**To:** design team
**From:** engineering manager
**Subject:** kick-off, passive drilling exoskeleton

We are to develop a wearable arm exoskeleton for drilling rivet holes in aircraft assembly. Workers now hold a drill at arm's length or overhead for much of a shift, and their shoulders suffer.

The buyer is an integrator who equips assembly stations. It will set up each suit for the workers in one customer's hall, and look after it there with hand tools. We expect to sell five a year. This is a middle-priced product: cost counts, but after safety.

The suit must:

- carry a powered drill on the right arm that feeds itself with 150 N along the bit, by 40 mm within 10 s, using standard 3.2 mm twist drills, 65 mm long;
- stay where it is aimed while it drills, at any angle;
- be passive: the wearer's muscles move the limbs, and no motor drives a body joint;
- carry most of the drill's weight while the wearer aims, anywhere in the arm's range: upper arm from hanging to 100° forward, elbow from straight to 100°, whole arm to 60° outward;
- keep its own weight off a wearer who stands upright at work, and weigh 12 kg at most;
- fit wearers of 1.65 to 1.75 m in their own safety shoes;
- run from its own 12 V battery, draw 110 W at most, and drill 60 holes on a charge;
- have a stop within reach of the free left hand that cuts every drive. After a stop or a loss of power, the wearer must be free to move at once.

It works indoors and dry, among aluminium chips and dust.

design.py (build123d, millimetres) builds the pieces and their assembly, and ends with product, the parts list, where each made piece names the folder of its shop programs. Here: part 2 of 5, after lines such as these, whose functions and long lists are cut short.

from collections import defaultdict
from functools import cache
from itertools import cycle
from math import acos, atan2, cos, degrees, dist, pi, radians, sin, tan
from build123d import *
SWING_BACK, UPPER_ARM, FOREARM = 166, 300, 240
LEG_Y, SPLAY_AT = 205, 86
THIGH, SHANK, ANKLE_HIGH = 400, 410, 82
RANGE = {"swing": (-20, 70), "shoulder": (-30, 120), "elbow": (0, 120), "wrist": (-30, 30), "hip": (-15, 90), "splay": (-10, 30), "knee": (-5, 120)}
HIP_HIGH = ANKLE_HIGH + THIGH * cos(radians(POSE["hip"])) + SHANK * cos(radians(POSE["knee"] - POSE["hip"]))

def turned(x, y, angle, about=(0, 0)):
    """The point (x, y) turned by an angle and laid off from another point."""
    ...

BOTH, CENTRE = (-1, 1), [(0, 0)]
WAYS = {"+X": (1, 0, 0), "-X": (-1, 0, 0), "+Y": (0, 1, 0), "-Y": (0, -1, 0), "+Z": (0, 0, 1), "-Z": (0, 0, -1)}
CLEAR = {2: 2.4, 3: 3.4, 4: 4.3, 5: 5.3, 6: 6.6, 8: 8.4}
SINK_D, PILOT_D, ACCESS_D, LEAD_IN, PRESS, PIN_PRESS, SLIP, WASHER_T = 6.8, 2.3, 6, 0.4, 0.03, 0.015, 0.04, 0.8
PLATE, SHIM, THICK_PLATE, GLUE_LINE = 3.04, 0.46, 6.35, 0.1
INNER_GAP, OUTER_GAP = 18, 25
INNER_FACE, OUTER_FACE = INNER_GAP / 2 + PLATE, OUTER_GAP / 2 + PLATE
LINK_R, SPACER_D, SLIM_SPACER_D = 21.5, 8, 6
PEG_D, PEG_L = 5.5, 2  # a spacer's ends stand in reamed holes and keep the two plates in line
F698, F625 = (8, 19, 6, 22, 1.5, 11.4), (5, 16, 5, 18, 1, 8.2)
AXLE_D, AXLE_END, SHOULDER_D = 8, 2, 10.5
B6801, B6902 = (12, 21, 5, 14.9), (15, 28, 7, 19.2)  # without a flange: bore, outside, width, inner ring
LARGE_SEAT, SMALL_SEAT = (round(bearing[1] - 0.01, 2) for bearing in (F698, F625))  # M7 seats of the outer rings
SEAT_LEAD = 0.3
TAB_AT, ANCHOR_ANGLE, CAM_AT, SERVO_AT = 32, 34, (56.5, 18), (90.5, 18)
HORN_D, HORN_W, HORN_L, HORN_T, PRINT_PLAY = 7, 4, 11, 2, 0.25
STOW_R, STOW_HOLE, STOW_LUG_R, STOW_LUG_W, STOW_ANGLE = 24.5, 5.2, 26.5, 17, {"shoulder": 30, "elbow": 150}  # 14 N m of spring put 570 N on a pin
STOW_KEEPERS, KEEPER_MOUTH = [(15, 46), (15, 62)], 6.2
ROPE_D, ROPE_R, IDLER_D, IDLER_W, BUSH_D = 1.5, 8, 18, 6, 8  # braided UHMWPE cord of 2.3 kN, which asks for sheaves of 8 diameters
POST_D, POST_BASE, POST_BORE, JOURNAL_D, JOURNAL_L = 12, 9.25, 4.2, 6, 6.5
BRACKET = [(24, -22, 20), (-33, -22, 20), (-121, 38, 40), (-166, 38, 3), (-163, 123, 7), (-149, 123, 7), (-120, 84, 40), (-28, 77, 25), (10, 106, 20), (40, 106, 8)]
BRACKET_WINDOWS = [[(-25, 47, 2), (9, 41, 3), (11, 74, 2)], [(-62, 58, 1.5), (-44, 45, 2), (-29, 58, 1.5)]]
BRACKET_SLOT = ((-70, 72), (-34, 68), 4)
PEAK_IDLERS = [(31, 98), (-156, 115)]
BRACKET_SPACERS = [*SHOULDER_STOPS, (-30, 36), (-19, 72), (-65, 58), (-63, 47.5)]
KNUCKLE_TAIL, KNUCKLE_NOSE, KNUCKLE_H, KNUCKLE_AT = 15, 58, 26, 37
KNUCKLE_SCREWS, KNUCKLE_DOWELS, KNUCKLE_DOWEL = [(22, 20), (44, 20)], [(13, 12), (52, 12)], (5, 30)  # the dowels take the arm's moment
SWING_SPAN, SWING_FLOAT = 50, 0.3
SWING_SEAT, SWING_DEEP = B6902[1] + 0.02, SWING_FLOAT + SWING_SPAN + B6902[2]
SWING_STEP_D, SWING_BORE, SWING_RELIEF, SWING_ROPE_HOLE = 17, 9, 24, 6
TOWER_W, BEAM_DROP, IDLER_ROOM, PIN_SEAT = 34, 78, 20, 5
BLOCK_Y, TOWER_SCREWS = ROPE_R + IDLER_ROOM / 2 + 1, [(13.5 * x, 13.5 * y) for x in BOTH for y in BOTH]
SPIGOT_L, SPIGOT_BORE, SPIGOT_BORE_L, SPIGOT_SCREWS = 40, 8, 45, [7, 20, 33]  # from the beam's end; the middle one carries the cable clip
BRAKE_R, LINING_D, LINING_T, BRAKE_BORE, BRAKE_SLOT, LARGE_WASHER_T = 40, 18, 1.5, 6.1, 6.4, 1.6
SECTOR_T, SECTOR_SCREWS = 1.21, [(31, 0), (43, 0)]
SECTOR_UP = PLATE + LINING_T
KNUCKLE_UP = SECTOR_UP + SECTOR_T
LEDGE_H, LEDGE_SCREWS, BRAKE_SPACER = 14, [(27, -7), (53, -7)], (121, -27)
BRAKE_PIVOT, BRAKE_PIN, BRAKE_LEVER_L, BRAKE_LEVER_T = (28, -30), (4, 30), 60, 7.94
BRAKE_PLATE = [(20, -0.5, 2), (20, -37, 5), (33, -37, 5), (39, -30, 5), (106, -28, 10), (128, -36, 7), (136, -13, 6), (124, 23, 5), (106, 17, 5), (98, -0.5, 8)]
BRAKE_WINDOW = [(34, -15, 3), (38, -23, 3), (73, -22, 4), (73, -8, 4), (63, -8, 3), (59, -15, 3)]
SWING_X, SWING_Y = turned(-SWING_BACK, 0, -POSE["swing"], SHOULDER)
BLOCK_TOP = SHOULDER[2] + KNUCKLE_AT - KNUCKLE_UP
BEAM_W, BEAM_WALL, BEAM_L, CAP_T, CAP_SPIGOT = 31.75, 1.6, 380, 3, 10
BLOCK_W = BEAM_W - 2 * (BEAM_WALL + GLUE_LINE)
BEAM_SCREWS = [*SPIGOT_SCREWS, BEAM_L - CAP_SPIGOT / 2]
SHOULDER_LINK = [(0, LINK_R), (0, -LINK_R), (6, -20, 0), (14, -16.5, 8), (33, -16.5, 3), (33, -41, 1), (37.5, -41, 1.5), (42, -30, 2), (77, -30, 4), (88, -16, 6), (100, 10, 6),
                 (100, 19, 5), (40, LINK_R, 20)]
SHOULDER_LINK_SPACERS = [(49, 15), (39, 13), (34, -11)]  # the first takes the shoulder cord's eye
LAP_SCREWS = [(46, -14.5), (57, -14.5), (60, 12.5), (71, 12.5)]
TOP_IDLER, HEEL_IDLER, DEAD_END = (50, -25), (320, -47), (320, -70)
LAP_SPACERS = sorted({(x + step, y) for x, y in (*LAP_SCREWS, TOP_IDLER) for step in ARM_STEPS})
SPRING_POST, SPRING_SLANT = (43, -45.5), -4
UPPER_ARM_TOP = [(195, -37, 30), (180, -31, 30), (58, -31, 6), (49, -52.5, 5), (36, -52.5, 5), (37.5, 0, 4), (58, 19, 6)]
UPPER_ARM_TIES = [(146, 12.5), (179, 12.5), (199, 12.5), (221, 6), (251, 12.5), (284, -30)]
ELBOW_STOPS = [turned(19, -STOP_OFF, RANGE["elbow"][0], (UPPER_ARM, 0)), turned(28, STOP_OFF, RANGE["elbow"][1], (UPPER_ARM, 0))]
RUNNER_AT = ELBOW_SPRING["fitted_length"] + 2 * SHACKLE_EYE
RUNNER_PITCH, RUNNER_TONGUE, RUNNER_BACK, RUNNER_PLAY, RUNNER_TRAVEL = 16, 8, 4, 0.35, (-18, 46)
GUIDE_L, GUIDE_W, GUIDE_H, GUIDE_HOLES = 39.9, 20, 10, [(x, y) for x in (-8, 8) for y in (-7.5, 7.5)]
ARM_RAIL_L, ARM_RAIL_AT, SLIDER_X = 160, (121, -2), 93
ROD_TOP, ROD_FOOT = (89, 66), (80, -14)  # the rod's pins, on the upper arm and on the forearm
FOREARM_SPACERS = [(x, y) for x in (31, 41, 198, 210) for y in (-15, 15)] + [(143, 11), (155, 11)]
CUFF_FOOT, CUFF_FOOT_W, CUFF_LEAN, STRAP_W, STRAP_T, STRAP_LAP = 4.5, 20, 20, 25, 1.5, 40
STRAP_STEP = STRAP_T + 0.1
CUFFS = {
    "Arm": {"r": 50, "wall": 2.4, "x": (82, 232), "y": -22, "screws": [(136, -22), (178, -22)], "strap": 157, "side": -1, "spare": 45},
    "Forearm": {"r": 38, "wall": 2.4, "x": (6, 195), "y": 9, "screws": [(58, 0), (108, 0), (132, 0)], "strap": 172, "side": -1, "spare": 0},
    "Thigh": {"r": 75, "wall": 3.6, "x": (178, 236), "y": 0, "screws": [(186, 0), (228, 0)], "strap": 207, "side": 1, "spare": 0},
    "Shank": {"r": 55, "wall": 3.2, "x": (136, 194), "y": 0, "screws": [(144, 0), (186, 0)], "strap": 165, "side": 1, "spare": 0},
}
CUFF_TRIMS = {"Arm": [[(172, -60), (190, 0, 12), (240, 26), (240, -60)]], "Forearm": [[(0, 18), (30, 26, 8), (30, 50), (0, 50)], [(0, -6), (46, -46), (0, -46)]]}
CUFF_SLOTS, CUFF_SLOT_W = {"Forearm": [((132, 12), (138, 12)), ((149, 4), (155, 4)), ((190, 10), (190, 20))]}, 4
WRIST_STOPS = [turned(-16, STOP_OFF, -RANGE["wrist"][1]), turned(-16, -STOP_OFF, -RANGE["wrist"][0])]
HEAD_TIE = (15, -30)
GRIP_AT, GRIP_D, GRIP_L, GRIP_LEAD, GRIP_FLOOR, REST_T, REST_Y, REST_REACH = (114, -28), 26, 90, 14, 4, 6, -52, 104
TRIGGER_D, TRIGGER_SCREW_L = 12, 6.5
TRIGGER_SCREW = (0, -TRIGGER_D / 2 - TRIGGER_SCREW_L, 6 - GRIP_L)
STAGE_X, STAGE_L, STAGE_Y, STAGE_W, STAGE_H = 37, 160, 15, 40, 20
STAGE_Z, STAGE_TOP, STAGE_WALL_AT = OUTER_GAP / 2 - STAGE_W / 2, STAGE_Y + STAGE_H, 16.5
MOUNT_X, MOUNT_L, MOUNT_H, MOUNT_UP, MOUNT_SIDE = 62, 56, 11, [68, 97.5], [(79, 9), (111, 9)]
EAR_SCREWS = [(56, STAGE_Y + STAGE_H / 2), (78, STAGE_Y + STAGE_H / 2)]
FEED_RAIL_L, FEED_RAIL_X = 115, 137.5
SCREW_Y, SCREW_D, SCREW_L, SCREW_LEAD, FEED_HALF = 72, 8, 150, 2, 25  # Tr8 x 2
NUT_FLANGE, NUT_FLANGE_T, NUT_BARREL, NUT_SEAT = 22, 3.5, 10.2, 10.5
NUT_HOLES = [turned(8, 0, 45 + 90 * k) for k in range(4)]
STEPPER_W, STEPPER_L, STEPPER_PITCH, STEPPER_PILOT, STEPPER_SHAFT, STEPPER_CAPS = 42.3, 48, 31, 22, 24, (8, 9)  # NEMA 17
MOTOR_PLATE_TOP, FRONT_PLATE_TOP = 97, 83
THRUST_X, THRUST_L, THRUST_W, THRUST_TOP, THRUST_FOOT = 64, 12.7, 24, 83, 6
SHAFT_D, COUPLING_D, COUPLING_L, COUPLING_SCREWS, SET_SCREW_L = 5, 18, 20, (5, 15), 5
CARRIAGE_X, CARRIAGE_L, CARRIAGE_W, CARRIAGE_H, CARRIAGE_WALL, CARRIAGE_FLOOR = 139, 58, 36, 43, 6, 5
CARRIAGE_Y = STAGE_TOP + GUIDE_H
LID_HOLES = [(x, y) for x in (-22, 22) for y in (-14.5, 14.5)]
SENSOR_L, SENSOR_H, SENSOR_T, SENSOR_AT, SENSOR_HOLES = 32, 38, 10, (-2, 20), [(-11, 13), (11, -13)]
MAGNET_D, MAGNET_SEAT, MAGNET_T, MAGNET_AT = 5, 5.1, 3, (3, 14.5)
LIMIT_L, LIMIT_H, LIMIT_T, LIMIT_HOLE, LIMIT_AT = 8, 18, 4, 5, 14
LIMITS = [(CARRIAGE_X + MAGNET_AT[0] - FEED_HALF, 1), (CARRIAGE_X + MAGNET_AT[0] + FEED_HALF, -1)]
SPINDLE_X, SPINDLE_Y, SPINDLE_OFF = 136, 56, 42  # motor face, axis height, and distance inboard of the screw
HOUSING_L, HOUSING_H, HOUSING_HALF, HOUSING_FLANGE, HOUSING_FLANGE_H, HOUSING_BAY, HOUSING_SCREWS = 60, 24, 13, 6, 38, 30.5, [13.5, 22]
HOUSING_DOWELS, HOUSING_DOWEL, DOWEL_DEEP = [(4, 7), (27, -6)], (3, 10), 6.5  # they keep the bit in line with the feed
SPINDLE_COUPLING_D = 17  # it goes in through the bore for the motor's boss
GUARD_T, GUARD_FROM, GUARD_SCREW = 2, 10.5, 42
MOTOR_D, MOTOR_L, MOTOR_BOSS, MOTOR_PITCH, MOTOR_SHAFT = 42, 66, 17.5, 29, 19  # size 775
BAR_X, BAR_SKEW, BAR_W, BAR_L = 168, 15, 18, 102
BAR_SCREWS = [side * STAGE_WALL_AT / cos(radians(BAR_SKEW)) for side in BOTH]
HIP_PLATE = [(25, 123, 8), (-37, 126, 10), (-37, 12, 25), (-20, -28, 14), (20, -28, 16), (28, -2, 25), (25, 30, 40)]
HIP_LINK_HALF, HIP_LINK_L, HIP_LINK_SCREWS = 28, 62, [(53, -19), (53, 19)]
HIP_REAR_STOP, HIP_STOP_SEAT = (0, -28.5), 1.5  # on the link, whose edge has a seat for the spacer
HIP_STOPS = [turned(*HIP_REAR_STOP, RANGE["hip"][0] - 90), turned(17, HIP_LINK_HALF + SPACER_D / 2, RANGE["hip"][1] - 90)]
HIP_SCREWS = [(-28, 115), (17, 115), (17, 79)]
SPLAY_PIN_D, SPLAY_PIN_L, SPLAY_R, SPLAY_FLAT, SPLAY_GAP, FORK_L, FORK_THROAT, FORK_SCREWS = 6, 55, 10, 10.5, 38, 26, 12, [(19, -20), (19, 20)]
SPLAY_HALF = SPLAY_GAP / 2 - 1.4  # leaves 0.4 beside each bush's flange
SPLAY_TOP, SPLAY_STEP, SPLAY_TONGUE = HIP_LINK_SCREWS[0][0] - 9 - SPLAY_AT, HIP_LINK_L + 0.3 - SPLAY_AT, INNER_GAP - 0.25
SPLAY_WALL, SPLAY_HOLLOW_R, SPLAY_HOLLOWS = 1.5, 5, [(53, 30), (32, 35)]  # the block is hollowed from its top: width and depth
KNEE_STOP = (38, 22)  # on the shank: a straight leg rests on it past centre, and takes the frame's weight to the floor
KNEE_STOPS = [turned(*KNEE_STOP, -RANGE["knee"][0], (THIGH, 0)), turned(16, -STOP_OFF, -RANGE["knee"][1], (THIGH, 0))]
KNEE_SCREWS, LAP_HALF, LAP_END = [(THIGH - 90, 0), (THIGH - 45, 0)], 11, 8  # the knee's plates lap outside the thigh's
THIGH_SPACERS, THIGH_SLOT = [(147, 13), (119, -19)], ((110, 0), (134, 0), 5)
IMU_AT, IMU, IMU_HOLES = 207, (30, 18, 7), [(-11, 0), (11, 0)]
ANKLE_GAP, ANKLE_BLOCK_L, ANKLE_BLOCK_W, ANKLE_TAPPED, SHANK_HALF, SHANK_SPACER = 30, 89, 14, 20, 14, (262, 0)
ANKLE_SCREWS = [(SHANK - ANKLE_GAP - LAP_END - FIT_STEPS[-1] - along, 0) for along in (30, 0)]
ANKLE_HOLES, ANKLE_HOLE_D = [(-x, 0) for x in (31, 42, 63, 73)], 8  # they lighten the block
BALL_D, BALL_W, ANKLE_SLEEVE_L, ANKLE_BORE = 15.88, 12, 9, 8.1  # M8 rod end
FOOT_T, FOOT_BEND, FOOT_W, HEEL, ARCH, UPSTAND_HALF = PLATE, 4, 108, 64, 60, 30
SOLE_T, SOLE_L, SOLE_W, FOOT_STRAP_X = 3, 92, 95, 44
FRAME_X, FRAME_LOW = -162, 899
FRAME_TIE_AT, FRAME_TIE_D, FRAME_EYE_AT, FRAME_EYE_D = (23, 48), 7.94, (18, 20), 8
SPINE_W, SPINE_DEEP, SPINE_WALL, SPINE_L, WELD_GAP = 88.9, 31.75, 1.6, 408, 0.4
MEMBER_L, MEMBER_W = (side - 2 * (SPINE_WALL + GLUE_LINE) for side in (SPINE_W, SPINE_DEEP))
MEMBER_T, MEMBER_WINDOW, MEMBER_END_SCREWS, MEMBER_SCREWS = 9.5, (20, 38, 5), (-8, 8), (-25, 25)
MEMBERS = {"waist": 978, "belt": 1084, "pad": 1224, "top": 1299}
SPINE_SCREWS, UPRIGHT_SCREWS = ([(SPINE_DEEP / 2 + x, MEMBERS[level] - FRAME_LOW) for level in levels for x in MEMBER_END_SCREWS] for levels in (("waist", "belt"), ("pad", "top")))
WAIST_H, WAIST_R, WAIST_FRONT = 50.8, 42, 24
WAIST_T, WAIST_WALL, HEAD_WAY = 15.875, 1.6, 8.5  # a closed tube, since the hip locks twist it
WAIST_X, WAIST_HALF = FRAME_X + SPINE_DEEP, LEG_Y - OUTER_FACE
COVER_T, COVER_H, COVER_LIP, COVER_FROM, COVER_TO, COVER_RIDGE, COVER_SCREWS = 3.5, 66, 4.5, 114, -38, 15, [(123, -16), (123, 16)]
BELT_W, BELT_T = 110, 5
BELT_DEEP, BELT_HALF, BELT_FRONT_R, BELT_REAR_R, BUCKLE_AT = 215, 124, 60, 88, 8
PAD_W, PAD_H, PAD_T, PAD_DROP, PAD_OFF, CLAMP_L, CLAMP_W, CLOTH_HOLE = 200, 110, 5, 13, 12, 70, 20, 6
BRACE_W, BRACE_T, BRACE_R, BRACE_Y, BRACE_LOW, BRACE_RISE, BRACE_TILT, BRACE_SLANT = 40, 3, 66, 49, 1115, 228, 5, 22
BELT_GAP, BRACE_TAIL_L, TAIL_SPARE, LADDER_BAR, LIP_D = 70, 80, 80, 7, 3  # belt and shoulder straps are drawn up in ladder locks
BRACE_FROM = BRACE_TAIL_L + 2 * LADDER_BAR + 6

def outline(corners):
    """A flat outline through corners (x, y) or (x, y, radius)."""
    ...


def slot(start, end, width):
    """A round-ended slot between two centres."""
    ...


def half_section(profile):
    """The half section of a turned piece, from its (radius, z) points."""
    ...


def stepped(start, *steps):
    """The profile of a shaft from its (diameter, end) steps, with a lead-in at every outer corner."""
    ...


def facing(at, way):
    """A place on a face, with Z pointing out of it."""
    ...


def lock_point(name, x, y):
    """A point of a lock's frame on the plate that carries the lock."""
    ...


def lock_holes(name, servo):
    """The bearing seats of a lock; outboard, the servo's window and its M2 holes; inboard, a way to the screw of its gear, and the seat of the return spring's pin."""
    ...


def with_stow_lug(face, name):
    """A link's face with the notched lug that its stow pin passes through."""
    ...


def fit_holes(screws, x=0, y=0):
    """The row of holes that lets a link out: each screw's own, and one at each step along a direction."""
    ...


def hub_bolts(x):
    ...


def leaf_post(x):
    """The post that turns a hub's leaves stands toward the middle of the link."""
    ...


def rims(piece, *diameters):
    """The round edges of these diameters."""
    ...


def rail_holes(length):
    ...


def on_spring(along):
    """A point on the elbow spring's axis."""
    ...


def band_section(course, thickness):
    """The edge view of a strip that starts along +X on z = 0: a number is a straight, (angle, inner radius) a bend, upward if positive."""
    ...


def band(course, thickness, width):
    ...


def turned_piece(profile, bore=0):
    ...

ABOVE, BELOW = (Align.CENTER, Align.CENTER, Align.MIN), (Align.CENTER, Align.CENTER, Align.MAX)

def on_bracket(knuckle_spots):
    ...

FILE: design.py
def bracket_plate(servo):
    with BuildPart() as plate:
        with BuildSketch():
            add(outline(BRACKET))
            for window in BRACKET_WINDOWS:
                add(outline(window), mode=Mode.SUBTRACT)
            add(slot(*BRACKET_SLOT), mode=Mode.SUBTRACT)
            add(lock_holes("shoulder", servo), mode=Mode.SUBTRACT)
        extrude(amount=PLATE)
        chamfer(rims(plate, LARGE_SEAT, SMALL_SEAT), SEAT_LEAD)
        for spots, d in ((BRACKET_SPACERS, PEG_D), (PEAK_IDLERS + on_bracket(KNUCKLE_SCREWS), CLEAR[4]), (on_bracket(KNUCKLE_DOWELS), KNUCKLE_DOWEL[0])):
            with Locations(*spots):
                Hole(d / 2)
    return plate.part


def make_outer_bracket_plate():
    return bracket_plate(True)


def make_inner_bracket_plate():
    return bracket_plate(False)


def make_knuckle():
    with BuildPart() as knuckle:
        with BuildSketch():
            with Locations(((KNUCKLE_NOSE - KNUCKLE_TAIL) / 2, 0)):
                RectangleRounded(KNUCKLE_NOSE + KNUCKLE_TAIL, OUTER_GAP, 2)
        extrude(amount=KNUCKLE_H)
        Hole(B6902[0] / 2)
        chamfer(rims(knuckle, B6902[0]), SEAT_LEAD)
        with Locations(*SECTOR_SCREWS):
            Hole(4 / 2, 12)
        for spots, d in ((KNUCKLE_SCREWS, 4), (KNUCKLE_DOWELS, KNUCKLE_DOWEL[0] - PIN_PRESS)):
            with Locations(*[facing((x, 0, z), (0, 1, 0)) for x, z in spots]):
                Hole(d / 2)
        with Locations(facing((-KNUCKLE_TAIL, 0, KNUCKLE_H / 2), (-1, 0, 0))):
            Hole(4 / 2, KNUCKLE_TAIL)
    return knuckle.part


SWING_STEPS = [(B6902[0] + 0.005, B6902[2] - SWING_DEEP), (SWING_STEP_D, -SWING_FLOAT - B6902[2]), (B6902[0] + 0.005, 1), (B6902[0] - 0.01, KNUCKLE_UP + KNUCKLE_H + 3)]  # k5, and g6 in the knuckle
SWING_PIN = stepped(-SWING_DEEP, *SWING_STEPS)


def make_swing_pin():
    return turned_piece(SWING_PIN, SWING_BORE)


THRUST_RING, THRUST_BORE = stepped(-SWING_FLOAT, (18.5, SECTOR_UP)), B6902[0] + 0.5


def make_thrust_ring():
    return turned_piece(THRUST_RING, THRUST_BORE)


def make_tower_cap():
    """Covers the swing bearings; its tongue carries the lock's lower washer."""
    with BuildPart() as cap:
        with BuildSketch():
            RectangleRounded(TOWER_W + 4, TOWER_W + 4, 5)
            add(slot((0, 0), (0, BRAKE_R), LINING_D + 2))
        extrude(amount=PLATE)
        Hole(SWING_RELIEF / 2)
        with Locations((0, BRAKE_R)):
            Hole(BRAKE_SLOT / 2)
        with Locations(*[(x, y, PLATE) for x, y in TOWER_SCREWS]):
            CounterSinkHole(CLEAR[3] / 2, SINK_D / 2, counter_sink_angle=90)
    return cap.part


def make_swing_sector():
    """Lies under the knuckle and turns with it; the lock's bolt stands in its slot."""
    start, sweep, short = 90 + RANGE["swing"][0], RANGE["swing"][1] - RANGE["swing"][0], degrees((BRAKE_SLOT - 6) / 2 / BRAKE_R)
    with BuildLine() as track:
        CenterArc((0, 0), BRAKE_R, start + short, sweep - 2 * short)
    with BuildPart() as sector:
        with BuildSketch():
            Circle(OUTER_GAP / 2)
            add(slot((0, 0), SECTOR_SCREWS[1], 14))
            Polygon((0, 0), SECTOR_SCREWS[0], *[turned(BRAKE_R, 0, angle) for angle in (start - 10, start + sweep / 3, start + 2 * sweep / 3, start + sweep + 10)], align=None)
            SlotArc(track.edge(), LINING_D + 1)
            SlotArc(track.edge(), BRAKE_SLOT, mode=Mode.SUBTRACT)
        extrude(amount=SECTOR_T)
        Hole(THRUST_BORE / 2)
        with Locations(*SECTOR_SCREWS):
            Hole(CLEAR[4] / 2)
    return sector.part


def make_friction_washer():
    return make_ring(BRAKE_SLOT, LINING_D, LINING_T)


BRAKE_PIN_SEAT, BRAKE_PIN_BORE = BRAKE_PIN[0] - 0.02, BRAKE_PIN[0] + 0.03


def brake_plate(servo):
    with BuildPart() as plate:
        with BuildSketch():
            add(outline(BRAKE_PLATE))
            add(outline(BRAKE_WINDOW), mode=Mode.SUBTRACT)
            add(lock_holes("swing", servo), mode=Mode.SUBTRACT)
        extrude(amount=PLATE)
        chamfer(rims(plate, SMALL_SEAT), SEAT_LEAD)
        for spots, d in ((LEDGE_SCREWS, CLEAR[4]), ([BRAKE_SPACER], PEG_D), ([BRAKE_PIVOT], BRAKE_PIN_BORE if servo else BRAKE_PIN_SEAT)):
            with Locations(*spots):
                Hole(d / 2)
    return plate.part


def make_outer_brake_plate():
    return brake_plate(True)


def make_inner_brake_plate():
    return brake_plate(False)


def make_brake_lever():
    """Fills the fork at its pivot, and narrows to pass the cam's gear."""
    half, tip = OUTER_GAP / 2 - 0.2, B6801[2] / 2
    edge = [(-6, half, 1), (6, half, 4), (BRAKE_LEVER_L - 18, tip, 20), (BRAKE_LEVER_L + 5, tip, 1)]
    with BuildPart() as lever:
        extrude(outline(edge + [(x, -y, radius) for x, y, radius in reversed(edge)]), BRAKE_LEVER_T / 2, both=True)
        with Locations((BRAKE_R - BRAKE_PIVOT[0], 0)):
            Hole(CLEAR[6] / 2)
        with Locations(facing((0, 0, 0), (0, 1, 0))):
            Hole(BRAKE_PIN_BORE / 2)
    return lever.part


BLOCK_SCREWS = [*LEDGE_SCREWS, *[(BLOCK_Y + y, -BEAM_DROP) for y in SPIGOT_SCREWS]]


def make_swing_block():
    """A tower for the swing bearings, with a ledge for their lock, on a spigot that plugs the beam; the cord turns over an idler under the pin."""
    half, low, end = TOWER_W / 2, -BEAM_DROP - BEAM_W / 2, BLOCK_Y + SPIGOT_L
    with BuildPart() as block:
        with BuildSketch(Plane.XZ.offset(half)):
            add(outline([(-half, 0), (-half, low, 2), (half, low, 2), (half, 0)]))
        extrude(amount=-half - BLOCK_Y)
        with BuildSketch(Plane.XZ):
            with Locations((0, -BEAM_DROP)):
                RectangleRounded(BLOCK_W, BLOCK_W, 3)
            RectangleRounded(OUTER_GAP, LEDGE_H, 1, align=(Align.CENTER, Align.MAX))
        extrude(amount=-end)
        with Locations((0, BRAKE_R)):
            Hole(BRAKE_BORE / 2, LEDGE_H)
        CounterSinkHole(SWING_SEAT / 2, SWING_SEAT / 2 + SEAT_LEAD, SWING_DEEP, 90)
        Hole(SWING_RELIEF / 2, SWING_DEEP + 0.6)  # clears the inner ring
        Hole(SWING_ROPE_HOLE / 2, BEAM_DROP - ROPE_R)
        with Locations(*TOWER_SCREWS):
            Hole(3 / 2, 9)
        with Locations(facing((half, ROPE_R, ROPE_R - BEAM_DROP), (1, 0, 0))):
            CounterBoreHole(PIN_SEAT / 2, IDLER_ROOM / 2, half + JOURNAL_L / 2)
        with Locations(facing((0, end, -BEAM_DROP), (0, 1, 0))):
            Hole(SPIGOT_BORE / 2, SPIGOT_BORE_L)
            with Locations((0, 0, -SPIGOT_BORE_L)):
                Cone(0, SPIGOT_BORE / 2, 0.3 * SPIGOT_BORE, align=BELOW, mode=Mode.SUBTRACT)
        with Locations(*[facing((0, y, z), (1, 0, 0)) for y, z in BLOCK_SCREWS]):
            Hole(4 / 2)
    return block.part


IDLER_PIN = stepped(-JOURNAL_L / 2 - 2, (9, -JOURNAL_L / 2), (JOURNAL_D - 0.04, JOURNAL_L / 2), (PIN_SEAT + PRESS, TOWER_W / 2))


def make_idler_pin():
    return turned_piece(IDLER_PIN)


def inner_plate(face, hubs, side, pegs, sunk=(), plain=()):
    """A plate of an inner pair, piloted on its hubs; whatever an outer plate sweeps over is countersunk."""
    with BuildPart() as plate:
        extrude(face, PLATE)
        with Locations(*[(x, y, PLATE) for x, y in [*sunk, *[bolt for at in hubs for bolt in hub_bolts(at)]]]):
            CounterSinkHole(CLEAR[3] / 2, SINK_D / 2, counter_sink_angle=90)
        for spots, d in (([(x, 0) for x in hubs], SHOULDER_D), (pegs, PEG_D), (plain, CLEAR[4])):
            for spot in spots:
                with Locations(spot):
                    Hole(d / 2)
        if side < 0:
            mirror(about=Plane.XY, mode=Mode.REPLACE)
    return plate.part


def shoulder_link(side):
    with BuildSketch() as face:
        Circle(LINK_R)
        add(outline(SHOULDER_LINK))
    return inner_plate(with_stow_lug(face.sketch, "shoulder"), [0], side, [leaf_post(0), *LAP_SPACERS], SHOULDER_LINK_SPACERS)


def make_right_shoulder_link():
    return shoulder_link(1)


def make_left_shoulder_link():
    return shoulder_link(-1)


def make_lap_shim():
    with BuildPart() as shim:
        extrude(outline([(40, -30, 2), (77, -30, 4), (77, 19, 4), (58, 19, 4), (40, 2, 4)]), SHIM)
        with Locations(*LAP_SCREWS, TOP_IDLER, *[(ARM_RAIL_AT[0] + x, ARM_RAIL_AT[1]) for x in rail_holes(ARM_RAIL_L)[:2]]):
            Hole(CLEAR[4] / 2)
    return shim.part


UPPER_ARM_SPACERS = [*ELBOW_STOPS, *UPPER_ARM_TIES, *CUFFS["Arm"]["screws"], SPRING_POST, HEEL_IDLER]


def make_outer_arm_plate():
    first, last = RUNNER_AT + RUNNER_TRAVEL[0], RUNNER_AT + RUNNER_PITCH + RUNNER_TRAVEL[1]
    with BuildPart() as plate:
        with BuildSketch():
            add(outline([*UPPER_ARM_TOP, (323, 19, 20), (327, -77, 7), (305, -77, 4), (290, -37, 3)]))
            add(slot(on_spring(first), on_spring(last), RUNNER_TONGUE + 9))  # guides the spring's runner
            add(slot(on_spring(first), on_spring(last), RUNNER_TONGUE + RUNNER_PLAY), mode=Mode.SUBTRACT)
            add(lock_holes("elbow", True), mode=Mode.SUBTRACT)
        extrude(amount=PLATE)
        chamfer(rims(plate, LARGE_SEAT, SMALL_SEAT), SEAT_LEAD)
        with Locations(*UPPER_ARM_SPACERS):
            Hole(PEG_D / 2)
        with Locations(*LAP_SCREWS, TOP_IDLER, DEAD_END):
            Hole(CLEAR[4] / 2)
        with Locations(*[(ARM_RAIL_AT[0] + x, ARM_RAIL_AT[1]) for x in rail_holes(ARM_RAIL_L)]):
            Hole(3 / 2)
    return plate.part


def make_inner_arm_plate():
    with BuildPart() as plate:
        with BuildSketch():
            add(outline([*UPPER_ARM_TOP, (323, 19, 20), (327, -55, 7), (305, -55, 6), (290, -37, 10)]))
            add(slot((94, -4.5), (190, -4.5), 20), mode=Mode.SUBTRACT)
            add(lock_holes("elbow", False), mode=Mode.SUBTRACT)
        extrude(amount=PLATE)
        chamfer(rims(plate, LARGE_SEAT, SMALL_SEAT), SEAT_LEAD)
        with Locations(*UPPER_ARM_SPACERS):
            Hole(PEG_D / 2)
        with Locations(*LAP_SCREWS, TOP_IDLER):
            Hole(CLEAR[4] / 2)
    return plate.part


FOREARM_HUBS = [0, FOREARM]
FOREARM_SCREWS = [*CUFFS["Forearm"]["screws"], ROD_FOOT]


def forearm_plate(side):
    face = with_stow_lug(slot((0, 0), (FOREARM, 0), 2 * LINK_R), "elbow")
    return inner_plate(face, FOREARM_HUBS, side, [*map(leaf_post, FOREARM_HUBS), *FOREARM_SCREWS], FOREARM_SPACERS)


def make_right_forearm_plate():
    return forearm_plate(1)


def make_left_forearm_plate():
    return forearm_plate(-1)


def cuff(limb):
    """A half shell about X on a foot toward +Z; the strap runs round it and through a tunnel in the foot."""
    size = CUFFS[limb]
    inside, outside, (start, end) = size["r"], size["r"] + size["wall"], size["x"]
    foot_y = size["screws"][0][1] - size["y"]
    with BuildPart() as shell:
        with BuildSketch(Plane.YZ.offset(start)) as section:
            Circle(outside)
            Rectangle(3 * outside, 3 * outside, rotation=size["side"] * (CUFF_LEAN - 90), align=(Align.CENTER, Align.MIN), mode=Mode.INTERSECT)
            with Locations((foot_y, outside + CUFF_FOOT)):
                RectangleRounded(CUFF_FOOT_W, 16, 2, align=(Align.CENTER, Align.MAX))
            Circle(inside, mode=Mode.SUBTRACT)
            fillet(section.vertices().sort_by(Axis((0, 0, 0), (*turned(0, 1, size["side"] * (CUFF_LEAN - 90)), 0)))[:4], 1.1)
        extrude(amount=end - start)
        with BuildSketch(Plane.YZ.offset(size["strap"])):
            Circle(outside + STRAP_T + 1)
            Circle(outside, mode=Mode.SUBTRACT)
        extrude(amount=STRAP_W / 2 + 1, both=True, mode=Mode.SUBTRACT)
        if limb in CUFF_TRIMS:
            with BuildSketch(Plane.XZ):
                for corners in CUFF_TRIMS[limb]:
                    add(outline(corners))
                for ends in CUFF_SLOTS.get(limb, []):
                    add(slot(*ends, CUFF_SLOT_W))
            extrude(amount=outside + 1, both=True, mode=Mode.SUBTRACT)
        with Locations(*[facing((x, foot_y, 0), (0, 0, -1)) for x, _ in size["screws"]]):
            CounterBoreHole(CLEAR[4] / 2, 8.5 / 2, outside)
    return shell.part


def strap_course(limb):
    """Once round the cuff and the limb, and on over its own end, where hook and loop close it."""
    radius, spare = CUFFS[limb]["r"] + CUFFS[limb]["wall"], CUFFS[limb]["spare"]
    return [(180, radius), spare, (180, radius + STRAP_STEP / 2), spare, (STRAP_LAP, radius + STRAP_STEP)]


def make_arm_cuff():
    return cuff("Arm")


def make_forearm_cuff():
    return cuff("Forearm")


def make_thigh_cuff():
    return cuff("Thigh")


def make_shank_cuff():
    return cuff("Shank")


def make_arm_strap():
    return band(strap_course("Arm"), STRAP_T, STRAP_W)


def make_forearm_strap():
    return band(strap_course("Forearm"), STRAP_T, STRAP_W)


def make_thigh_strap():
    return band(strap_course("Thigh"), STRAP_T, STRAP_W)


def make_shank_strap():
    return band(strap_course("Shank"), STRAP_T, STRAP_W)


# ---------------------------------------------------------------- head; the stage's pieces have X forward, Y inboard and Z up

HEAD_SPACERS = [*WRIST_STOPS, GRIP_AT, HEAD_TIE]


def head_plate(top_edge, servo, ear_screws):
    with BuildPart() as plate:
        with BuildSketch():
            add(outline([(-28, 37, 24), (-28, -40, 30), (121, -40, 8), (121, STAGE_Y - 0.5, 3), *top_edge]))
            add(lock_holes("wrist", servo), mode=Mode.SUBTRACT)
        extrude(amount=PLATE)
        chamfer(rims(plate, LARGE_SEAT, SMALL_SEAT), SEAT_LEAD)
        with Locations(*HEAD_SPACERS):
            Hole(PEG_D / 2)
        with Locations(*MOUNT_SIDE, *ear_screws):
            Hole(CLEAR[4] / 2)
    return plate.part


def make_outer_head_plate():
    return head_plate([(84, STAGE_Y - 0.5, 2), (84, 32, 3), (24, 32, 10), (12, 37, 10)], True, EAR_SCREWS)


def make_inner_head_plate():
    return head_plate([(27, STAGE_Y - 0.5, 3), (14, 37, 10)], False, [])


def make_stage_mount():
    with BuildPart() as block:
        with BuildSketch():
            RectangleRounded(MOUNT_L, OUTER_GAP, 2, align=(Align.MIN, Align.CENTER))
        extrude(amount=-MOUNT_H)
        with Locations(*[(x - MOUNT_X, -STAGE_Z) for x in MOUNT_UP]):
            Hole(CLEAR[4] / 2)
        with Locations(*[facing((x - MOUNT_X, 0, y - STAGE_Y), (0, 1, 0)) for x, y in MOUNT_SIDE]):
            Hole(4 / 2)
    return block.part


def stage_section():
    """A linear-stage profile: two chambers, a groove in each side and two underneath."""
    with BuildSketch() as section:
        with Locations((0, STAGE_H / 2)):
            RectangleRounded(STAGE_W, STAGE_H, 1)
            with GridLocations(17.5, 0, 2, 1):
                RectangleRounded(10.5, 15, 2, mode=Mode.SUBTRACT)
            with GridLocations(STAGE_W, 0, 2, 1):
                Rectangle(1.6, 3, mode=Mode.SUBTRACT)
        with GridLocations(17.5, 0, 2, 1):
            Rectangle(3, 1.6, mode=Mode.SUBTRACT)
    return section.sketch

# Tapped holes: thread, direction, depth and mouths
STAGE_HOLES = [
    (3, "-Z", 8, [(FEED_RAIL_X - STAGE_X + x, 0, STAGE_H) for x in rail_holes(FEED_RAIL_L)]),
    (3, "-Z", 9, [(THRUST_X + THRUST_L / 2 - STAGE_X, side * STAGE_WALL_AT, STAGE_H) for side in BOTH]),
    (3, "+Z", 8, [(*turned(0, along, BAR_SKEW, (BAR_X - STAGE_X, 0)), 0) for along in BAR_SCREWS]),
    (4, "+Z", 13, [(x - STAGE_X, 0, 0) for x in MOUNT_UP]),
    (4, "+Y", 10, [(x - STAGE_X, -STAGE_W / 2, STAGE_H / 2) for x, _ in EAR_SCREWS]),
    *[(3, way, 9, [(x, side * STAGE_WALL_AT, STAGE_H / 2) for side in BOTH]) for x, way in ((0, "+X"), (STAGE_L, "-X"))],
    *[(3, way, 10, [(x - STAGE_X, -side * STAGE_W / 2, LIMIT_AT)]) for (x, side), way in zip(LIMITS, ("+Y", "-Y"))],
]
CARRIAGE_HOLES = [
    (3, "+X", CARRIAGE_WALL + 2, [(-CARRIAGE_L / 2, y, SCREW_Y - CARRIAGE_Y + z) for y, z in NUT_HOLES]),
    (3, "+Y", CARRIAGE_WALL, [(SENSOR_AT[0] + x, -CARRIAGE_W / 2, SENSOR_AT[1] + z) for x, z in SENSOR_HOLES]),
    (4, "-Y", CARRIAGE_WALL + 3, [(SPINDLE_X - CARRIAGE_X + x, CARRIAGE_W / 2, SPINDLE_Y - CARRIAGE_Y) for x in HOUSING_SCREWS]),
]


def make_stage_profile():
    with BuildPart() as profile:
        with BuildSketch(Plane.YZ):
            add(stage_section())
        extrude(amount=STAGE_L)
        for d, way, depth, mouths in STAGE_HOLES:
            with Locations(*[facing(mouth, WAYS[way]) for mouth in mouths]):
                Hole(d / 2, depth)
    return profile.part


def end_plate_face(top):
    """An end plate of the stage, about the screw's axis."""
    with BuildSketch() as face:
        with Locations((0, top - SCREW_Y)):
            RectangleRounded(STAGE_W, top - STAGE_Y, 3, align=(Align.CENTER, Align.MAX))
        with Locations(*[(x, STAGE_Y + STAGE_H / 2 - SCREW_Y) for x in (-STAGE_WALL_AT, STAGE_WALL_AT)]):
            Circle(CLEAR[3] / 2, mode=Mode.SUBTRACT)
    return face.sketch


def make_motor_plate():
    with BuildPart() as plate:
        extrude(end_plate_face(MOTOR_PLATE_TOP), THICK_PLATE)
        Hole(STEPPER_PILOT / 2 + 0.1)  # NEMA 17 face
        with GridLocations(STEPPER_PITCH, STEPPER_PITCH, 2, 2):
            Hole(CLEAR[3] / 2)
    return plate.part


def make_front_plate():
    with BuildPart() as plate:
        extrude(end_plate_face(FRONT_PLATE_TOP), THICK_PLATE)
        Hole(SMALL_SEAT / 2)
    return plate.part


def make_bearing_block():
    foot, half, top = STAGE_TOP - SCREW_Y, THRUST_W / 2 - 2, THRUST_TOP - SCREW_Y
    right = [(STAGE_W / 2, foot), (STAGE_W / 2, foot + THRUST_FOOT, 0.5), (half, foot + THRUST_FOOT, 3.5), (THRUST_W / 2, top, 3)]
    with BuildPart() as block:
        extrude(outline(right + [(-x, *rest) for x, *rest in reversed(right)]), THRUST_L)
        Hole(SMALL_SEAT / 2)
        with Locations(*[facing((x, foot, THRUST_L / 2), (0, 1, 0)) for x in (-STAGE_WALL_AT, STAGE_WALL_AT)]):
            Hole(CLEAR[3] / 2)
    return block.part


SPINDLE_COUPLING = stepped(0, (SPINDLE_COUPLING_D, COUPLING_L - 1), (11, COUPLING_L))


def make_spindle_coupling():
    """A sleeve with a set screw on each shaft's flat; its nose bears on a bearing's inner ring."""
    with BuildPart() as sleeve:
        revolve(half_section(SPINDLE_COUPLING), Axis.Z)
        Hole(SHAFT_D / 2)
        with Locations((0, 0, COUPLING_L)):
            Hole(F698[0] / 2, COUPLING_L / 2)
        with Locations(*[facing((SPINDLE_COUPLING_D / 2, 0, z), (1, 0, 0)) for z in COUPLING_SCREWS]):
            Hole(4 / 2, SPINDLE_COUPLING_D / 2)
    return sleeve.part


CARRIAGE_DOWELS = [(SPINDLE_X - CARRIAGE_X + x, CARRIAGE_W / 2, SPINDLE_Y - CARRIAGE_Y + z) for x, z in HOUSING_DOWELS]


def make_carriage():
    with BuildPart() as block:
        with BuildSketch():
            RectangleRounded(CARRIAGE_L, CARRIAGE_W, 1.5)
        extrude(amount=CARRIAGE_H)
        with BuildSketch(Plane.XY.offset(CARRIAGE_FLOOR)):
            RectangleRounded(CARRIAGE_L - 2 * CARRIAGE_WALL, CARRIAGE_W - 2 * CARRIAGE_WALL, 7)
        extrude(amount=CARRIAGE_H, mode=Mode.SUBTRACT)
        with Locations(*GUIDE_HOLES):
            Hole(CLEAR[3] / 2)
        with Locations(*[(x, y, CARRIAGE_H) for x, y in LID_HOLES]):
            Hole(3 / 2, 8)
        with Locations(*[(MAGNET_AT[0], side * MAGNET_AT[1]) for side in BOTH]):
            Hole(MAGNET_SEAT / 2, MAGNET_T)
        with Locations(facing((-CARRIAGE_L / 2, 0, SCREW_Y - CARRIAGE_Y), (-1, 0, 0))):
            Hole(NUT_SEAT / 2)
        with Locations(*[facing(mouth, (0, 1, 0)) for mouth in CARRIAGE_DOWELS]):
            Hole((HOUSING_DOWEL[0] - PIN_PRESS) / 2, DOWEL_DEEP)
        for d, way, depth, mouths in CARRIAGE_HOLES:
            with Locations(*[facing(mouth, WAYS[way]) for mouth in mouths]):
                Hole(d / 2, depth)
    return block.part


def make_carriage_lid():
    with BuildPart() as lid:
        with BuildSketch():
            RectangleRounded(CARRIAGE_L, CARRIAGE_W + 4, 1.5)
        extrude(amount=PLATE)
        with Locations(*[(x, y, PLATE) for x, y in LID_HOLES]):
            CounterSinkHole(CLEAR[3] / 2, SINK_D / 2, counter_sink_angle=90)
    return lid.part


def make_spindle_housing():
    """Motor flange, an open bay for the coupling, and a nose for two bearings, on a back that bolts to the carriage."""
    back, half = CARRIAGE_W / 2 - SPINDLE_OFF, HOUSING_HALF
    with BuildPart() as housing:
        extrude(outline([(0, back), (31, back), (42, -half, 6), (HOUSING_L, -half, 1), (HOUSING_L, half, 1), (HOUSING_BAY, half), (HOUSING_BAY, -15, 3.5),
                         (HOUSING_FLANGE, -15, 3.5), (HOUSING_FLANGE, half), (0, half, 1)]), HOUSING_H / 2, both=True)
        extrude(outline([(0, -10), (HOUSING_FLANGE, -10), (HOUSING_FLANGE, 10), (0, 10)]), HOUSING_FLANGE_H / 2, both=True)
        with Locations(facing((HOUSING_L, 0, 0), (1, 0, 0))):
            Hole(LARGE_SEAT / 2, HOUSING_L - HOUSING_BAY)
        with Locations(facing((0, 0, 0), (1, 0, 0))):
            Hole(MOTOR_BOSS / 2, HOUSING_FLANGE)
        with Locations(*[facing((0, 0, side * MOTOR_PITCH / 2), (1, 0, 0)) for side in BOTH]):
            Hole(CLEAR[4] / 2, HOUSING_FLANGE)
        with Locations(*[facing((x, back, 0), (0, 1, 0)) for x in HOUSING_SCREWS]):
            Hole(CLEAR[4] / 2)
        with Locations(*[facing((x, back, z), (0, -1, 0)) for x, z in HOUSING_DOWELS]):
            Hole(HOUSING_DOWEL[0] / 2 + 0.005, DOWEL_DEEP)
        with Locations(facing((GUARD_SCREW, half, 0), (0, 1, 0))):
            Hole(3 / 2, half)
    return housing.part


def make_coupling_guard():
    """Closes the housing's bay on its three open sides, above the hand on the grip."""
    inside = HOUSING_H + 2 * PRINT_PLAY
    with BuildPart() as guard:
        with BuildSketch(Plane.YZ.offset(GUARD_FROM)):
            RectangleRounded(2 * (HOUSING_HALF + GUARD_T), inside + 2 * GUARD_T, 0.9)
            with Locations((-GUARD_T, 0)):
                Rectangle(2 * (HOUSING_HALF + GUARD_T), inside, mode=Mode.SUBTRACT)
        extrude(amount=GUARD_SCREW + 6 - GUARD_FROM)
        with Locations(facing((GUARD_SCREW, HOUSING_HALF, 0), (0, 1, 0))):
            Hole(CLEAR[3] / 2)
    return guard.part


def make_cross_bar():
    with BuildPart() as bar:
        with BuildSketch():
            with Locations((0, -22)):
                RectangleRounded(BAR_W, BAR_L + 29, 3, align=(Align.CENTER, Align.MIN))
        extrude(amount=PLATE)
        with Locations(*[(0, along) for along in (*BAR_SCREWS, BAR_L)]):
            Hole(CLEAR[3] / 2)
    return bar.part


def make_hand_rest():
    """A flange on the head's inboard plate, and a shelf under the heel of the hand."""
    with BuildPart() as rest:
        extrude(outline([(-9, -22, 5), (-9, REST_Y), (104, REST_Y, 6), (123, -38, 6), (123, -19, 6), (104, -19, 5), (92, -36, 8), (9, -36, 5), (6, -22, 5)]), -REST_T)
        with BuildSketch(Plane.XZ.offset(-REST_Y)):
            add(outline([(0, 0), (92, 0), (66, -45, 30), (64, -REST_REACH, 4), (18, -REST_REACH, 4), (16, -30, 30)]))
        extrude(amount=-REST_T)
        with Locations(WRIST_STOPS[1], GRIP_AT):
            Hole(CLEAR[4] / 2)
    return rest.part


def make_grip():
    """A handle with the trigger in its thumb end, and a stay up to the cross bar."""
    x, y = turned(0, BAR_L, BAR_SKEW, (BAR_X - GRIP_AT[0], 0))
    z, top = STAGE_Z - y + OUTER_FACE + REST_T, STAGE_Y - PLATE - GRIP_AT[1]
    with BuildPart() as grip:
        Cylinder(GRIP_D / 2, GRIP_L, align=BELOW)
        with BuildSketch(Plane.XY.offset(-GRIP_L)):
            add(outline([(-9, 4), (10, -2), (x + 8, top - 10, 8), (x + 8, top), (x - 9, top)]))
        extrude(amount=2 * (z + GRIP_L))
        with Locations(facing((0, 0, -GRIP_L), (0, 0, -1))):
            CounterBoreHole(CLEAR[4] / 2, 11.2 / 2, GRIP_L - GRIP_FLOOR)
            Hole(TRIGGER_D / 2 + 0.15, 13)  # seat of the trigger, which comes out to reach the grip's screw
        with Locations(facing(TRIGGER_SCREW, (0, -1, 0))):
            Cylinder(PILOT_D / 2, GRIP_D / 2, align=BELOW, mode=Mode.SUBTRACT)
            Cylinder(3, 2, align=ABOVE, mode=Mode.SUBTRACT)
        with Locations(facing((-GRIP_D / 2, 0, -GRIP_LEAD), (1, 0, 0))):
            Hole(5 / 2, GRIP_D / 2)  # the trigger's lead
        with Locations(facing((x, top, z), (0, 1, 0))):
            Hole(PILOT_D / 2, 11)
    return grip.part


# ---------------------------------------------------------------- legs

def hip_plate(servo):
    with BuildPart() as plate:
        with BuildSketch():
            add(outline(HIP_PLATE))
            add(lock_holes("hip", servo), mode=Mode.SUBTRACT)
        extrude(amount=PLATE)
        chamfer(rims(plate, LARGE_SEAT, SMALL_SEAT), SEAT_LEAD)
        with Locations(*HIP_STOPS, *HIP_SCREWS):
            Hole(PEG_D / 2)
        with Locations(*STOW_KEEPERS):
            Hole((KEEPER_MOUTH if servo else STOW_HOLE) / 2)
    return plate.part


def make_outer_hip_plate():
    return hip_plate(True)


def make_inner_hip_plate():
    return hip_plate(False)


def hip_link(side):
    half, heel = HIP_LINK_HALF, SPACER_D / 2 - HIP_STOP_SEAT
    with BuildSketch() as face:
        Circle(LINK_R)
        add(outline([(-6, 20), (heel, 0), (heel, -half - 5), (9, -half - 5, 3), (15, -half, 6), (HIP_LINK_L, -half, 2), (HIP_LINK_L, half, 2), (13, half, 8)]))
        with Locations(HIP_REAR_STOP):
            Circle(SPACER_D / 2, mode=Mode.SUBTRACT)
    return inner_plate(face.sketch, [0], side, [leaf_post(0), *HIP_LINK_SCREWS])


def make_right_hip_link():
    return hip_link(1)


def make_left_hip_link():
    return hip_link(-1)


def make_splay_block():
    """A tongue between the hip links, a shoulder that stops the fork, and the hinge's knuckle; it carries the hip lock's torque to the thigh."""
    with BuildPart() as block:
        with Locations((SPLAY_TOP, 0)):
            Box(-SPLAY_FLAT - SPLAY_TOP, 2 * HIP_LINK_HALF, SPLAY_TONGUE, align=(Align.MIN, Align.CENTER, Align.CENTER))
        with Locations((SPLAY_STEP, 0)):
            Box(-SPLAY_FLAT - SPLAY_STEP, 2 * HIP_LINK_HALF, 2 * OUTER_FACE, align=(Align.MIN, Align.CENTER, Align.CENTER))
        with BuildSketch(Plane.XZ):
            add(slot((-SPLAY_FLAT - 1, 0), (0, 0), 2 * SPLAY_R))
        extrude(amount=SPLAY_HALF, both=True)
        for width, depth in SPLAY_HOLLOWS:
            with BuildSketch(Plane.YZ.offset(SPLAY_TOP)):
                RectangleRounded(width, SPLAY_TONGUE - 2 * SPLAY_WALL, SPLAY_HOLLOW_R)
            extrude(amount=depth, mode=Mode.SUBTRACT)
        with Locations(facing((0, 0, 0), (0, 1, 0))):
            Hole(BUSH_D / 2)
        chamfer(block.edges(Select.LAST).filter_by(GeomType.CIRCLE), SEAT_LEAD)
        with Locations(*[(x - SPLAY_AT, y) for x, y in HIP_LINK_SCREWS]):
            Hole(SPACER_D / 2 + 0.05)
    return block.part


def make_splay_fork():
    """Two lugs whose flats meet the block's shoulder at the ends of the splay; +Z is outboard."""
    half, (inward, outward) = OUTER_GAP / 2, map(radians, RANGE["splay"])
    corner = lambda angle, z: ((z * sin(angle) - SPLAY_FLAT) / cos(angle), z)
    crown = turned(-SPLAY_FLAT / cos((outward - inward) / 2), 0, -degrees(outward + inward) / 2)
    with BuildPart() as fork:
        with BuildSketch(Plane.XZ):
            add(outline([corner(inward, -half), (FORK_L, -half, 1), (FORK_L, half, 1), corner(outward, half), (*crown, 14)]))
        extrude(amount=HIP_LINK_HALF, both=True)
        with Locations((FORK_THROAT, 0)):
            Box(FORK_L, SPLAY_GAP, OUTER_GAP, align=(Align.MAX, Align.CENTER, Align.CENTER), mode=Mode.SUBTRACT)
        with Locations(facing((0, 0, 0), (0, 1, 0))):
            Hole((SPLAY_PIN_D - PIN_PRESS) / 2)
        with Locations(*FORK_SCREWS):
            Hole(4 / 2)
    return fork.part


def make_thigh_plate():
    top, half, end = SPLAY_AT + 7, HIP_LINK_HALF, KNEE_SCREWS[1][0] + LAP_END
    with BuildPart() as plate:
        with BuildSketch():
            add(outline([(top, half, 2), (top, -half, 2), (124, -half, 8), (130, -19, 6), (245, -19, 40), (305, -LAP_HALF, 40), (end, -LAP_HALF, 6),
                         (end, LAP_HALF, 6), (305, LAP_HALF, 40), (245, 19, 40), (170, 19, 60), (112, half, 30)]))
            add(slot(*THIGH_SLOT), mode=Mode.SUBTRACT)
            add(outline([(237, -11, 4), (298, -3.5, 3), (298, 3.5, 3), (237, 11, 4)]), mode=Mode.SUBTRACT)
        extrude(amount=PLATE)
        with Locations(*[(IMU_AT + x, y) for x, y in IMU_HOLES]):
            Hole(3 / 2)
        with Locations(*KNEE_SCREWS, *THIGH_SPACERS, *CUFFS["Thigh"]["screws"]):
            Hole(PEG_D / 2)
        with Locations(*[(SPLAY_AT + x, y) for x, y in FORK_SCREWS]):
            Hole(CLEAR[4] / 2)
    return plate.part


def make_knee_plate():
    row = fit_holes(KNEE_SCREWS, x=-1)
    top, neck = row[0][0] - LAP_END, row[-1][0]
    with BuildPart() as plate:
        extrude(outline([(top, -LAP_HALF, 8), (neck, -LAP_HALF, 40), (THIGH + 17, -18, 15), (THIGH + 17, 6, 10), (THIGH + 44, 19, 8), (THIGH + 44, 35, 7), (neck + 10, LAP_HALF, 40),
                         (top, LAP_HALF, 8)]), PLATE)
        with Locations((THIGH, 0)):
            Hole(LARGE_SEAT / 2)
        chamfer(rims(plate, LARGE_SEAT), SEAT_LEAD)
        with Locations(*KNEE_STOPS):
            Hole(PEG_D / 2)
        with Locations(*row):
            Hole(CLEAR[4] / 2)
    return plate.part


def shank_plate(side):
    edge = [(0, LINK_R), (24, LINK_R, 30), (70, SHANK_HALF, 60), (SHANK_SPACER[0], SHANK_HALF, 60), (SHANK - ANKLE_GAP, LAP_END, 2)]
    with BuildSketch() as face:
        Circle(LINK_R)
        add(outline(edge + [(x, -y, *radius) for x, y, *radius in reversed(edge)]))
        for start, end in ((54, 124), (204, 244)):
            add(slot((start, 0), (end, 0), 12), mode=Mode.SUBTRACT)
        with Locations(KNEE_STOP):
            Circle(SPACER_D / 2, mode=Mode.SUBTRACT)
    return inner_plate(face.sketch, [0], side, [*CUFFS["Shank"]["screws"], SHANK_SPACER], plain=fit_holes(ANKLE_SCREWS, x=1))


def make_right_shank_plate():
    return shank_plate(1)


def make_left_shank_plate():
    return shank_plate(-1)


def make_ankle_block():
    """Slides between the shank's plates; its origin is its lower end, which takes the rod end."""
    with BuildPart() as block:
        with BuildSketch():
            RectangleRounded(ANKLE_BLOCK_L, ANKLE_BLOCK_W, 2, align=(Align.MAX, Align.CENTER))
        extrude(amount=INNER_GAP / 2, both=True)
        with Locations(facing((0, 0, 0), (1, 0, 0))):
            Hole(8 / 2, ANKLE_TAPPED)
        with Locations(*[(x + ANKLE_GAP - SHANK, y) for x, y in ANKLE_SCREWS]):
            Hole(4 / 2)
        with Locations(*ANKLE_HOLES):
            Hole(ANKLE_HOLE_D / 2)
    return block.part


ANKLE_SLEEVE = stepped(0, (15, ANKLE_SLEEVE_L - 4), (10.5, ANKLE_SLEEVE_L))
FOOT_EDGE = FOOT_BEND + FOOT_T + 2  # from the upstand's outer face to the tread's edge


def make_ankle_sleeve():
    return turned_piece(ANKLE_SLEEVE, ANKLE_BORE)


def foot_tread():
    return outline([(-HEEL, FOOT_EDGE, 25), (ARCH, FOOT_EDGE, 3), (ARCH, FOOT_W, 3), (-HEEL, FOOT_W, 25)])


def foot_upstand():
    """The upstand from the tread's underside to above the ankle bolt."""
    bolt = ANKLE_HIGH - SOLE_T
    with BuildSketch() as upstand:
        add(outline([(-UPSTAND_HALF, 0), (UPSTAND_HALF, 0), (UPSTAND_HALF, 20, 10), (12, bolt + 13, 11), (-12, bolt + 13, 11), (-UPSTAND_HALF, 20, 10)]))
        with Locations((0, bolt)):
            Circle(CLEAR[8] / 2, mode=Mode.SUBTRACT)
    return upstand.sketch


def foot_plate(side):
    with BuildPart() as plate:
        with BuildSketch(Plane.YZ):
            add(outline([(FOOT_EDGE, 0), (FOOT_EDGE, FOOT_T), (FOOT_T, FOOT_T, FOOT_BEND), (FOOT_T, 100), (0, 100), (0, 0, FOOT_BEND + FOOT_T)]))
        extrude(amount=UPSTAND_HALF, both=True)
        with BuildSketch(Plane.XZ):
            add(foot_upstand())
        extrude(amount=-FOOT_EDGE, mode=Mode.INTERSECT)
        extrude(foot_tread(), FOOT_T)
        if side < 0:
            mirror(about=Plane.XZ, mode=Mode.REPLACE)
    return plate.part


def make_right_foot_plate():
    return foot_plate(1)


def make_left_foot_plate():
    return foot_plate(-1)


def make_sole_pad():
    with BuildPart() as pad:
        with BuildSketch():
            RectangleRounded(SOLE_L, SOLE_W, 23)
        extrude(amount=SOLE_T)
    return pad.part


FOOT_RISE, FOOT_TURN = 24, 3
FOOT_ARCH = (FOOT_W - FOOT_EDGE - STRAP_STEP) / 2 + FOOT_TURN
FOOT_STRAP = [(90 + STRAP_LAP / 2, FOOT_ARCH), FOOT_RISE, (90, FOOT_TURN), FOOT_W - FOOT_EDGE, (90, FOOT_TURN), FOOT_RISE, (90 + STRAP_LAP / 2, FOOT_ARCH + STRAP_STEP)]


def make_foot_strap():
    return band(FOOT_STRAP, STRAP_T, STRAP_W)


# ---------------------------------------------------------------- back frame and harness

SPINE_SIDE_HOLES = [(CLEAR[5], SPINE_SCREWS + UPRIGHT_SCREWS), (CLEAR[4], [FRAME_TIE_AT]), (FRAME_EYE_D, [FRAME_EYE_AT])]
SPINE_FACE_HOLES = [(y, MEMBERS[level] - FRAME_LOW) for level in ("waist", "belt", "pad") for y in MEMBER_SCREWS]


def make_spine():
    """X forward from the frame's rear face, Z up from its foot."""
    with BuildPart() as tube:
        with BuildSketch():
            with Locations((SPINE_DEEP / 2, 0)):
                Rectangle(SPINE_DEEP, SPINE_W)
                Rectangle(SPINE_DEEP - 2 * SPINE_WALL, SPINE_W - 2 * SPINE_WALL, mode=Mode.SUBTRACT)
        extrude(amount=SPINE_L)
        for d, spots in SPINE_SIDE_HOLES:
            with Locations(*[facing((x, 0, z), (0, 1, 0)) for x, z in spots]):
                Hole(d / 2)
        with Locations(*[facing((0, y, z), (1, 0, 0)) for y, z in SPINE_FACE_HOLES]):
            Hole(CLEAR[4] / 2)
    return tube.part


def make_upright():
    """Lies on the spine's side: X forward from its rear face, Y up from its foot. The beam is welded into the jaw at the top, on three sides."""
    row = fit_holes(UPRIGHT_SCREWS, y=-1)
    rear, seat, low = SWING_X - BEAM_W / 2 - FRAME_X, BLOCK_TOP - BEAM_DROP - BEAM_W / 2 - FRAME_LOW, row[0][1] - LAP_END
    front, top = rear + BEAM_W - 1, seat + BEAM_W + WELD_GAP
    with BuildPart() as plate:
        extrude(outline([(0, low, 4), (SPINE_DEEP, low, 4), (SPINE_DEEP, low + 50, 40), (SPINE_DEEP + PAD_OFF - 1, seat - 23, 6), (front, seat - 5, 3), (front, seat), (rear, seat),
                         (rear, top), (front, top), (front, top + 5, 3), (rear - 12, top + 8, 8), (0, SPINE_L, 6)]), PLATE)
        with Locations(*row):
            Hole(CLEAR[5] / 2)
    return plate.part


def make_frame_tie():
    with BuildPart() as tie:
        Cylinder(FRAME_TIE_D / 2, MEMBER_L)
        with Locations(*[facing((0, 0, side * MEMBER_L / 2), (0, 0, side)) for side in BOTH]):
            Hole(4 / 2, 11)
    return tie.part


def make_top_beam():
    with BuildPart() as tube:
        with BuildSketch():
            Rectangle(BEAM_W, BEAM_W)
            Rectangle(BEAM_W - 2 * BEAM_WALL, BEAM_W - 2 * BEAM_WALL, mode=Mode.SUBTRACT)
        extrude(amount=BEAM_L)
        with Locations(*[facing((0, 0, z), (1, 0, 0)) for z in BEAM_SCREWS]):
            Hole(CLEAR[4] / 2)
    return tube.part


def make_cross_member():
    """A bulkhead inside the spine, which takes the screws through its walls."""
    with BuildPart() as bar:
        with BuildSketch():
            RectangleRounded(MEMBER_W, MEMBER_L, 1.5)
            RectangleRounded(*MEMBER_WINDOW, mode=Mode.SUBTRACT)
        extrude(amount=MEMBER_T / 2, both=True)
        with Locations(*[facing((x, side * MEMBER_L / 2, 0), (0, side, 0)) for x in MEMBER_END_SCREWS for side in BOTH]):
            Hole(5 / 2, 12.5)
        with Locations(*[facing((side * MEMBER_W / 2, y, 0), (side, 0, 0)) for y in MEMBER_SCREWS for side in BOTH]):
            Hole(4 / 2, 11)
    return bar.part


WAIST_SIDE, WAIST_BACK = WAIST_FRONT - WAIST_X - WAIST_R - WAIST_T, 2 * (WAIST_HALF - WAIST_R - WAIST_T)
WAIST_BAR = [WAIST_SIDE, (90, WAIST_R), WAIST_BACK, (90, WAIST_R), WAIST_SIDE]
WAIST_SIDE_HOLES = [(WAIST_FRONT - x, HIP_HIGH + y - MEMBERS["waist"], *sizes)  # in the outer wall and in the inner
                    for spots, *sizes in ((HIP_SCREWS, CLEAR[4], HEAD_WAY), ([lock_point("hip", *SERVO_AT)], ACCESS_D, ACCESS_D)) for x, y in spots]
WAIST_BACK_HOLES = [(WAIST_FRONT - WAIST_X, up, WAIST_HALF + side * across) for across, up in COVER_SCREWS for side in BOTH]


def make_waist_bar():
    """From the right hip round the back to the left hip: X rearward, Y up, Z to the left."""
    hollow = [(leg[0], leg[1] + WAIST_WALL) if isinstance(leg, tuple) else leg for leg in WAIST_BAR]
    with BuildPart() as bar:
        add(band(WAIST_BAR, WAIST_T, WAIST_H))
        with Locations((0, 0, WAIST_WALL)):
            add(band(hollow, WAIST_T - 2 * WAIST_WALL, WAIST_H - 2 * WAIST_WALL), mode=Mode.SUBTRACT)
        for along, up, outer, inner in WAIST_SIDE_HOLES:
            with Locations((along, up, WAIST_HALF)):
                Hole(outer / 2)
                Hole(inner / 2, WAIST_HALF - WAIST_T / 2)
        with Locations(*[facing(mouth, (1, 0, 0)) for mouth in WAIST_BACK_HOLES]):
            Hole(3 / 2, WAIST_T)
    return bar.part


def hip_cover(side):
    """Wraps the waist bar's corner; its origin is that corner's centre."""
    outside, reach, run = WAIST_R + WAIST_T, COVER_TO - WAIST_X - WAIST_R - WAIST_T, WAIST_BACK / 2 - COVER_FROM
    plan = lambda inner, outer, end: outline([(end, -outer), (end, -inner), (-inner, -inner, inner), (-inner, run), (-outer, run), (-outer, -outer, outer)])
    with BuildPart() as cover:
        extrude(plan(outside - COVER_LIP, outside + COVER_T, reach), COVER_H / 2, both=True)
        fillet(cover.edges().group_by(Axis.Z)[-1] + cover.edges().group_by(Axis.Z)[0], 1.5)
        extrude(plan(outside - COVER_LIP + 2, outside, reach - 10), COVER_H / 2 + COVER_RIDGE)
        chamfer(cover.edges().group_by(Axis.Z)[-1].sort_by(Axis.X)[-1], 8)
        extrude(plan(WAIST_R - 1, outside, reach), WAIST_H / 2 + 0.3, both=True, mode=Mode.SUBTRACT)
        with Locations(*[facing((-outside, WAIST_BACK / 2 - y, z), (1, 0, 0)) for y, z in COVER_SCREWS]):
            Hole(3.5 / 2, COVER_T)
        if side < 0:
            mirror(about=Plane.XZ, mode=Mode.REPLACE)
    return cover.part


def make_right_hip_cover():
    return hip_cover(1)


def make_left_hip_cover():
    return hip_cover(-1)


BELT_FLAT, BELT_SIDE = BELT_HALF - BELT_FRONT_R, BELT_DEEP - BELT_FRONT_R - BELT_REAR_R
HALF_BELT = [BELT_FLAT - BELT_GAP / 2, (90, BELT_FRONT_R - BELT_T), BELT_SIDE, (90, BELT_REAR_R - BELT_T)]
BELT = [*HALF_BELT, 2 * (BELT_HALF - BELT_REAR_R), *reversed(HALF_BELT)]


def make_belt():
    with BuildPart() as belt:
        extrude(band_section(BELT, BELT_T), BELT_W / 2, both=True)
        with Locations(*[(y - BELT_GAP / 2, 0, BELT_DEEP) for y in MEMBER_SCREWS]):
            Hole(CLOTH_HOLE / 2, BELT_T)
    return belt.part


def brace_course():
    """Up from its ladder lock, over the shoulder, and down to the back pad."""
    slant, nape = radians(BRACE_SLANT), 40
    across = BELT_DEEP - PAD_OFF - PAD_T
    fall = (across - (BRACE_R + BRACE_T) * (1 + cos(slant)) - (nape + BRACE_T) * (1 - cos(slant))) / sin(slant)
    return [BRACE_RISE - BRACE_FROM, (180 - BRACE_SLANT, BRACE_R), fall, (BRACE_SLANT, nape), 30]


def make_shoulder_strap():
    return band(brace_course(), BRACE_T, BRACE_W)
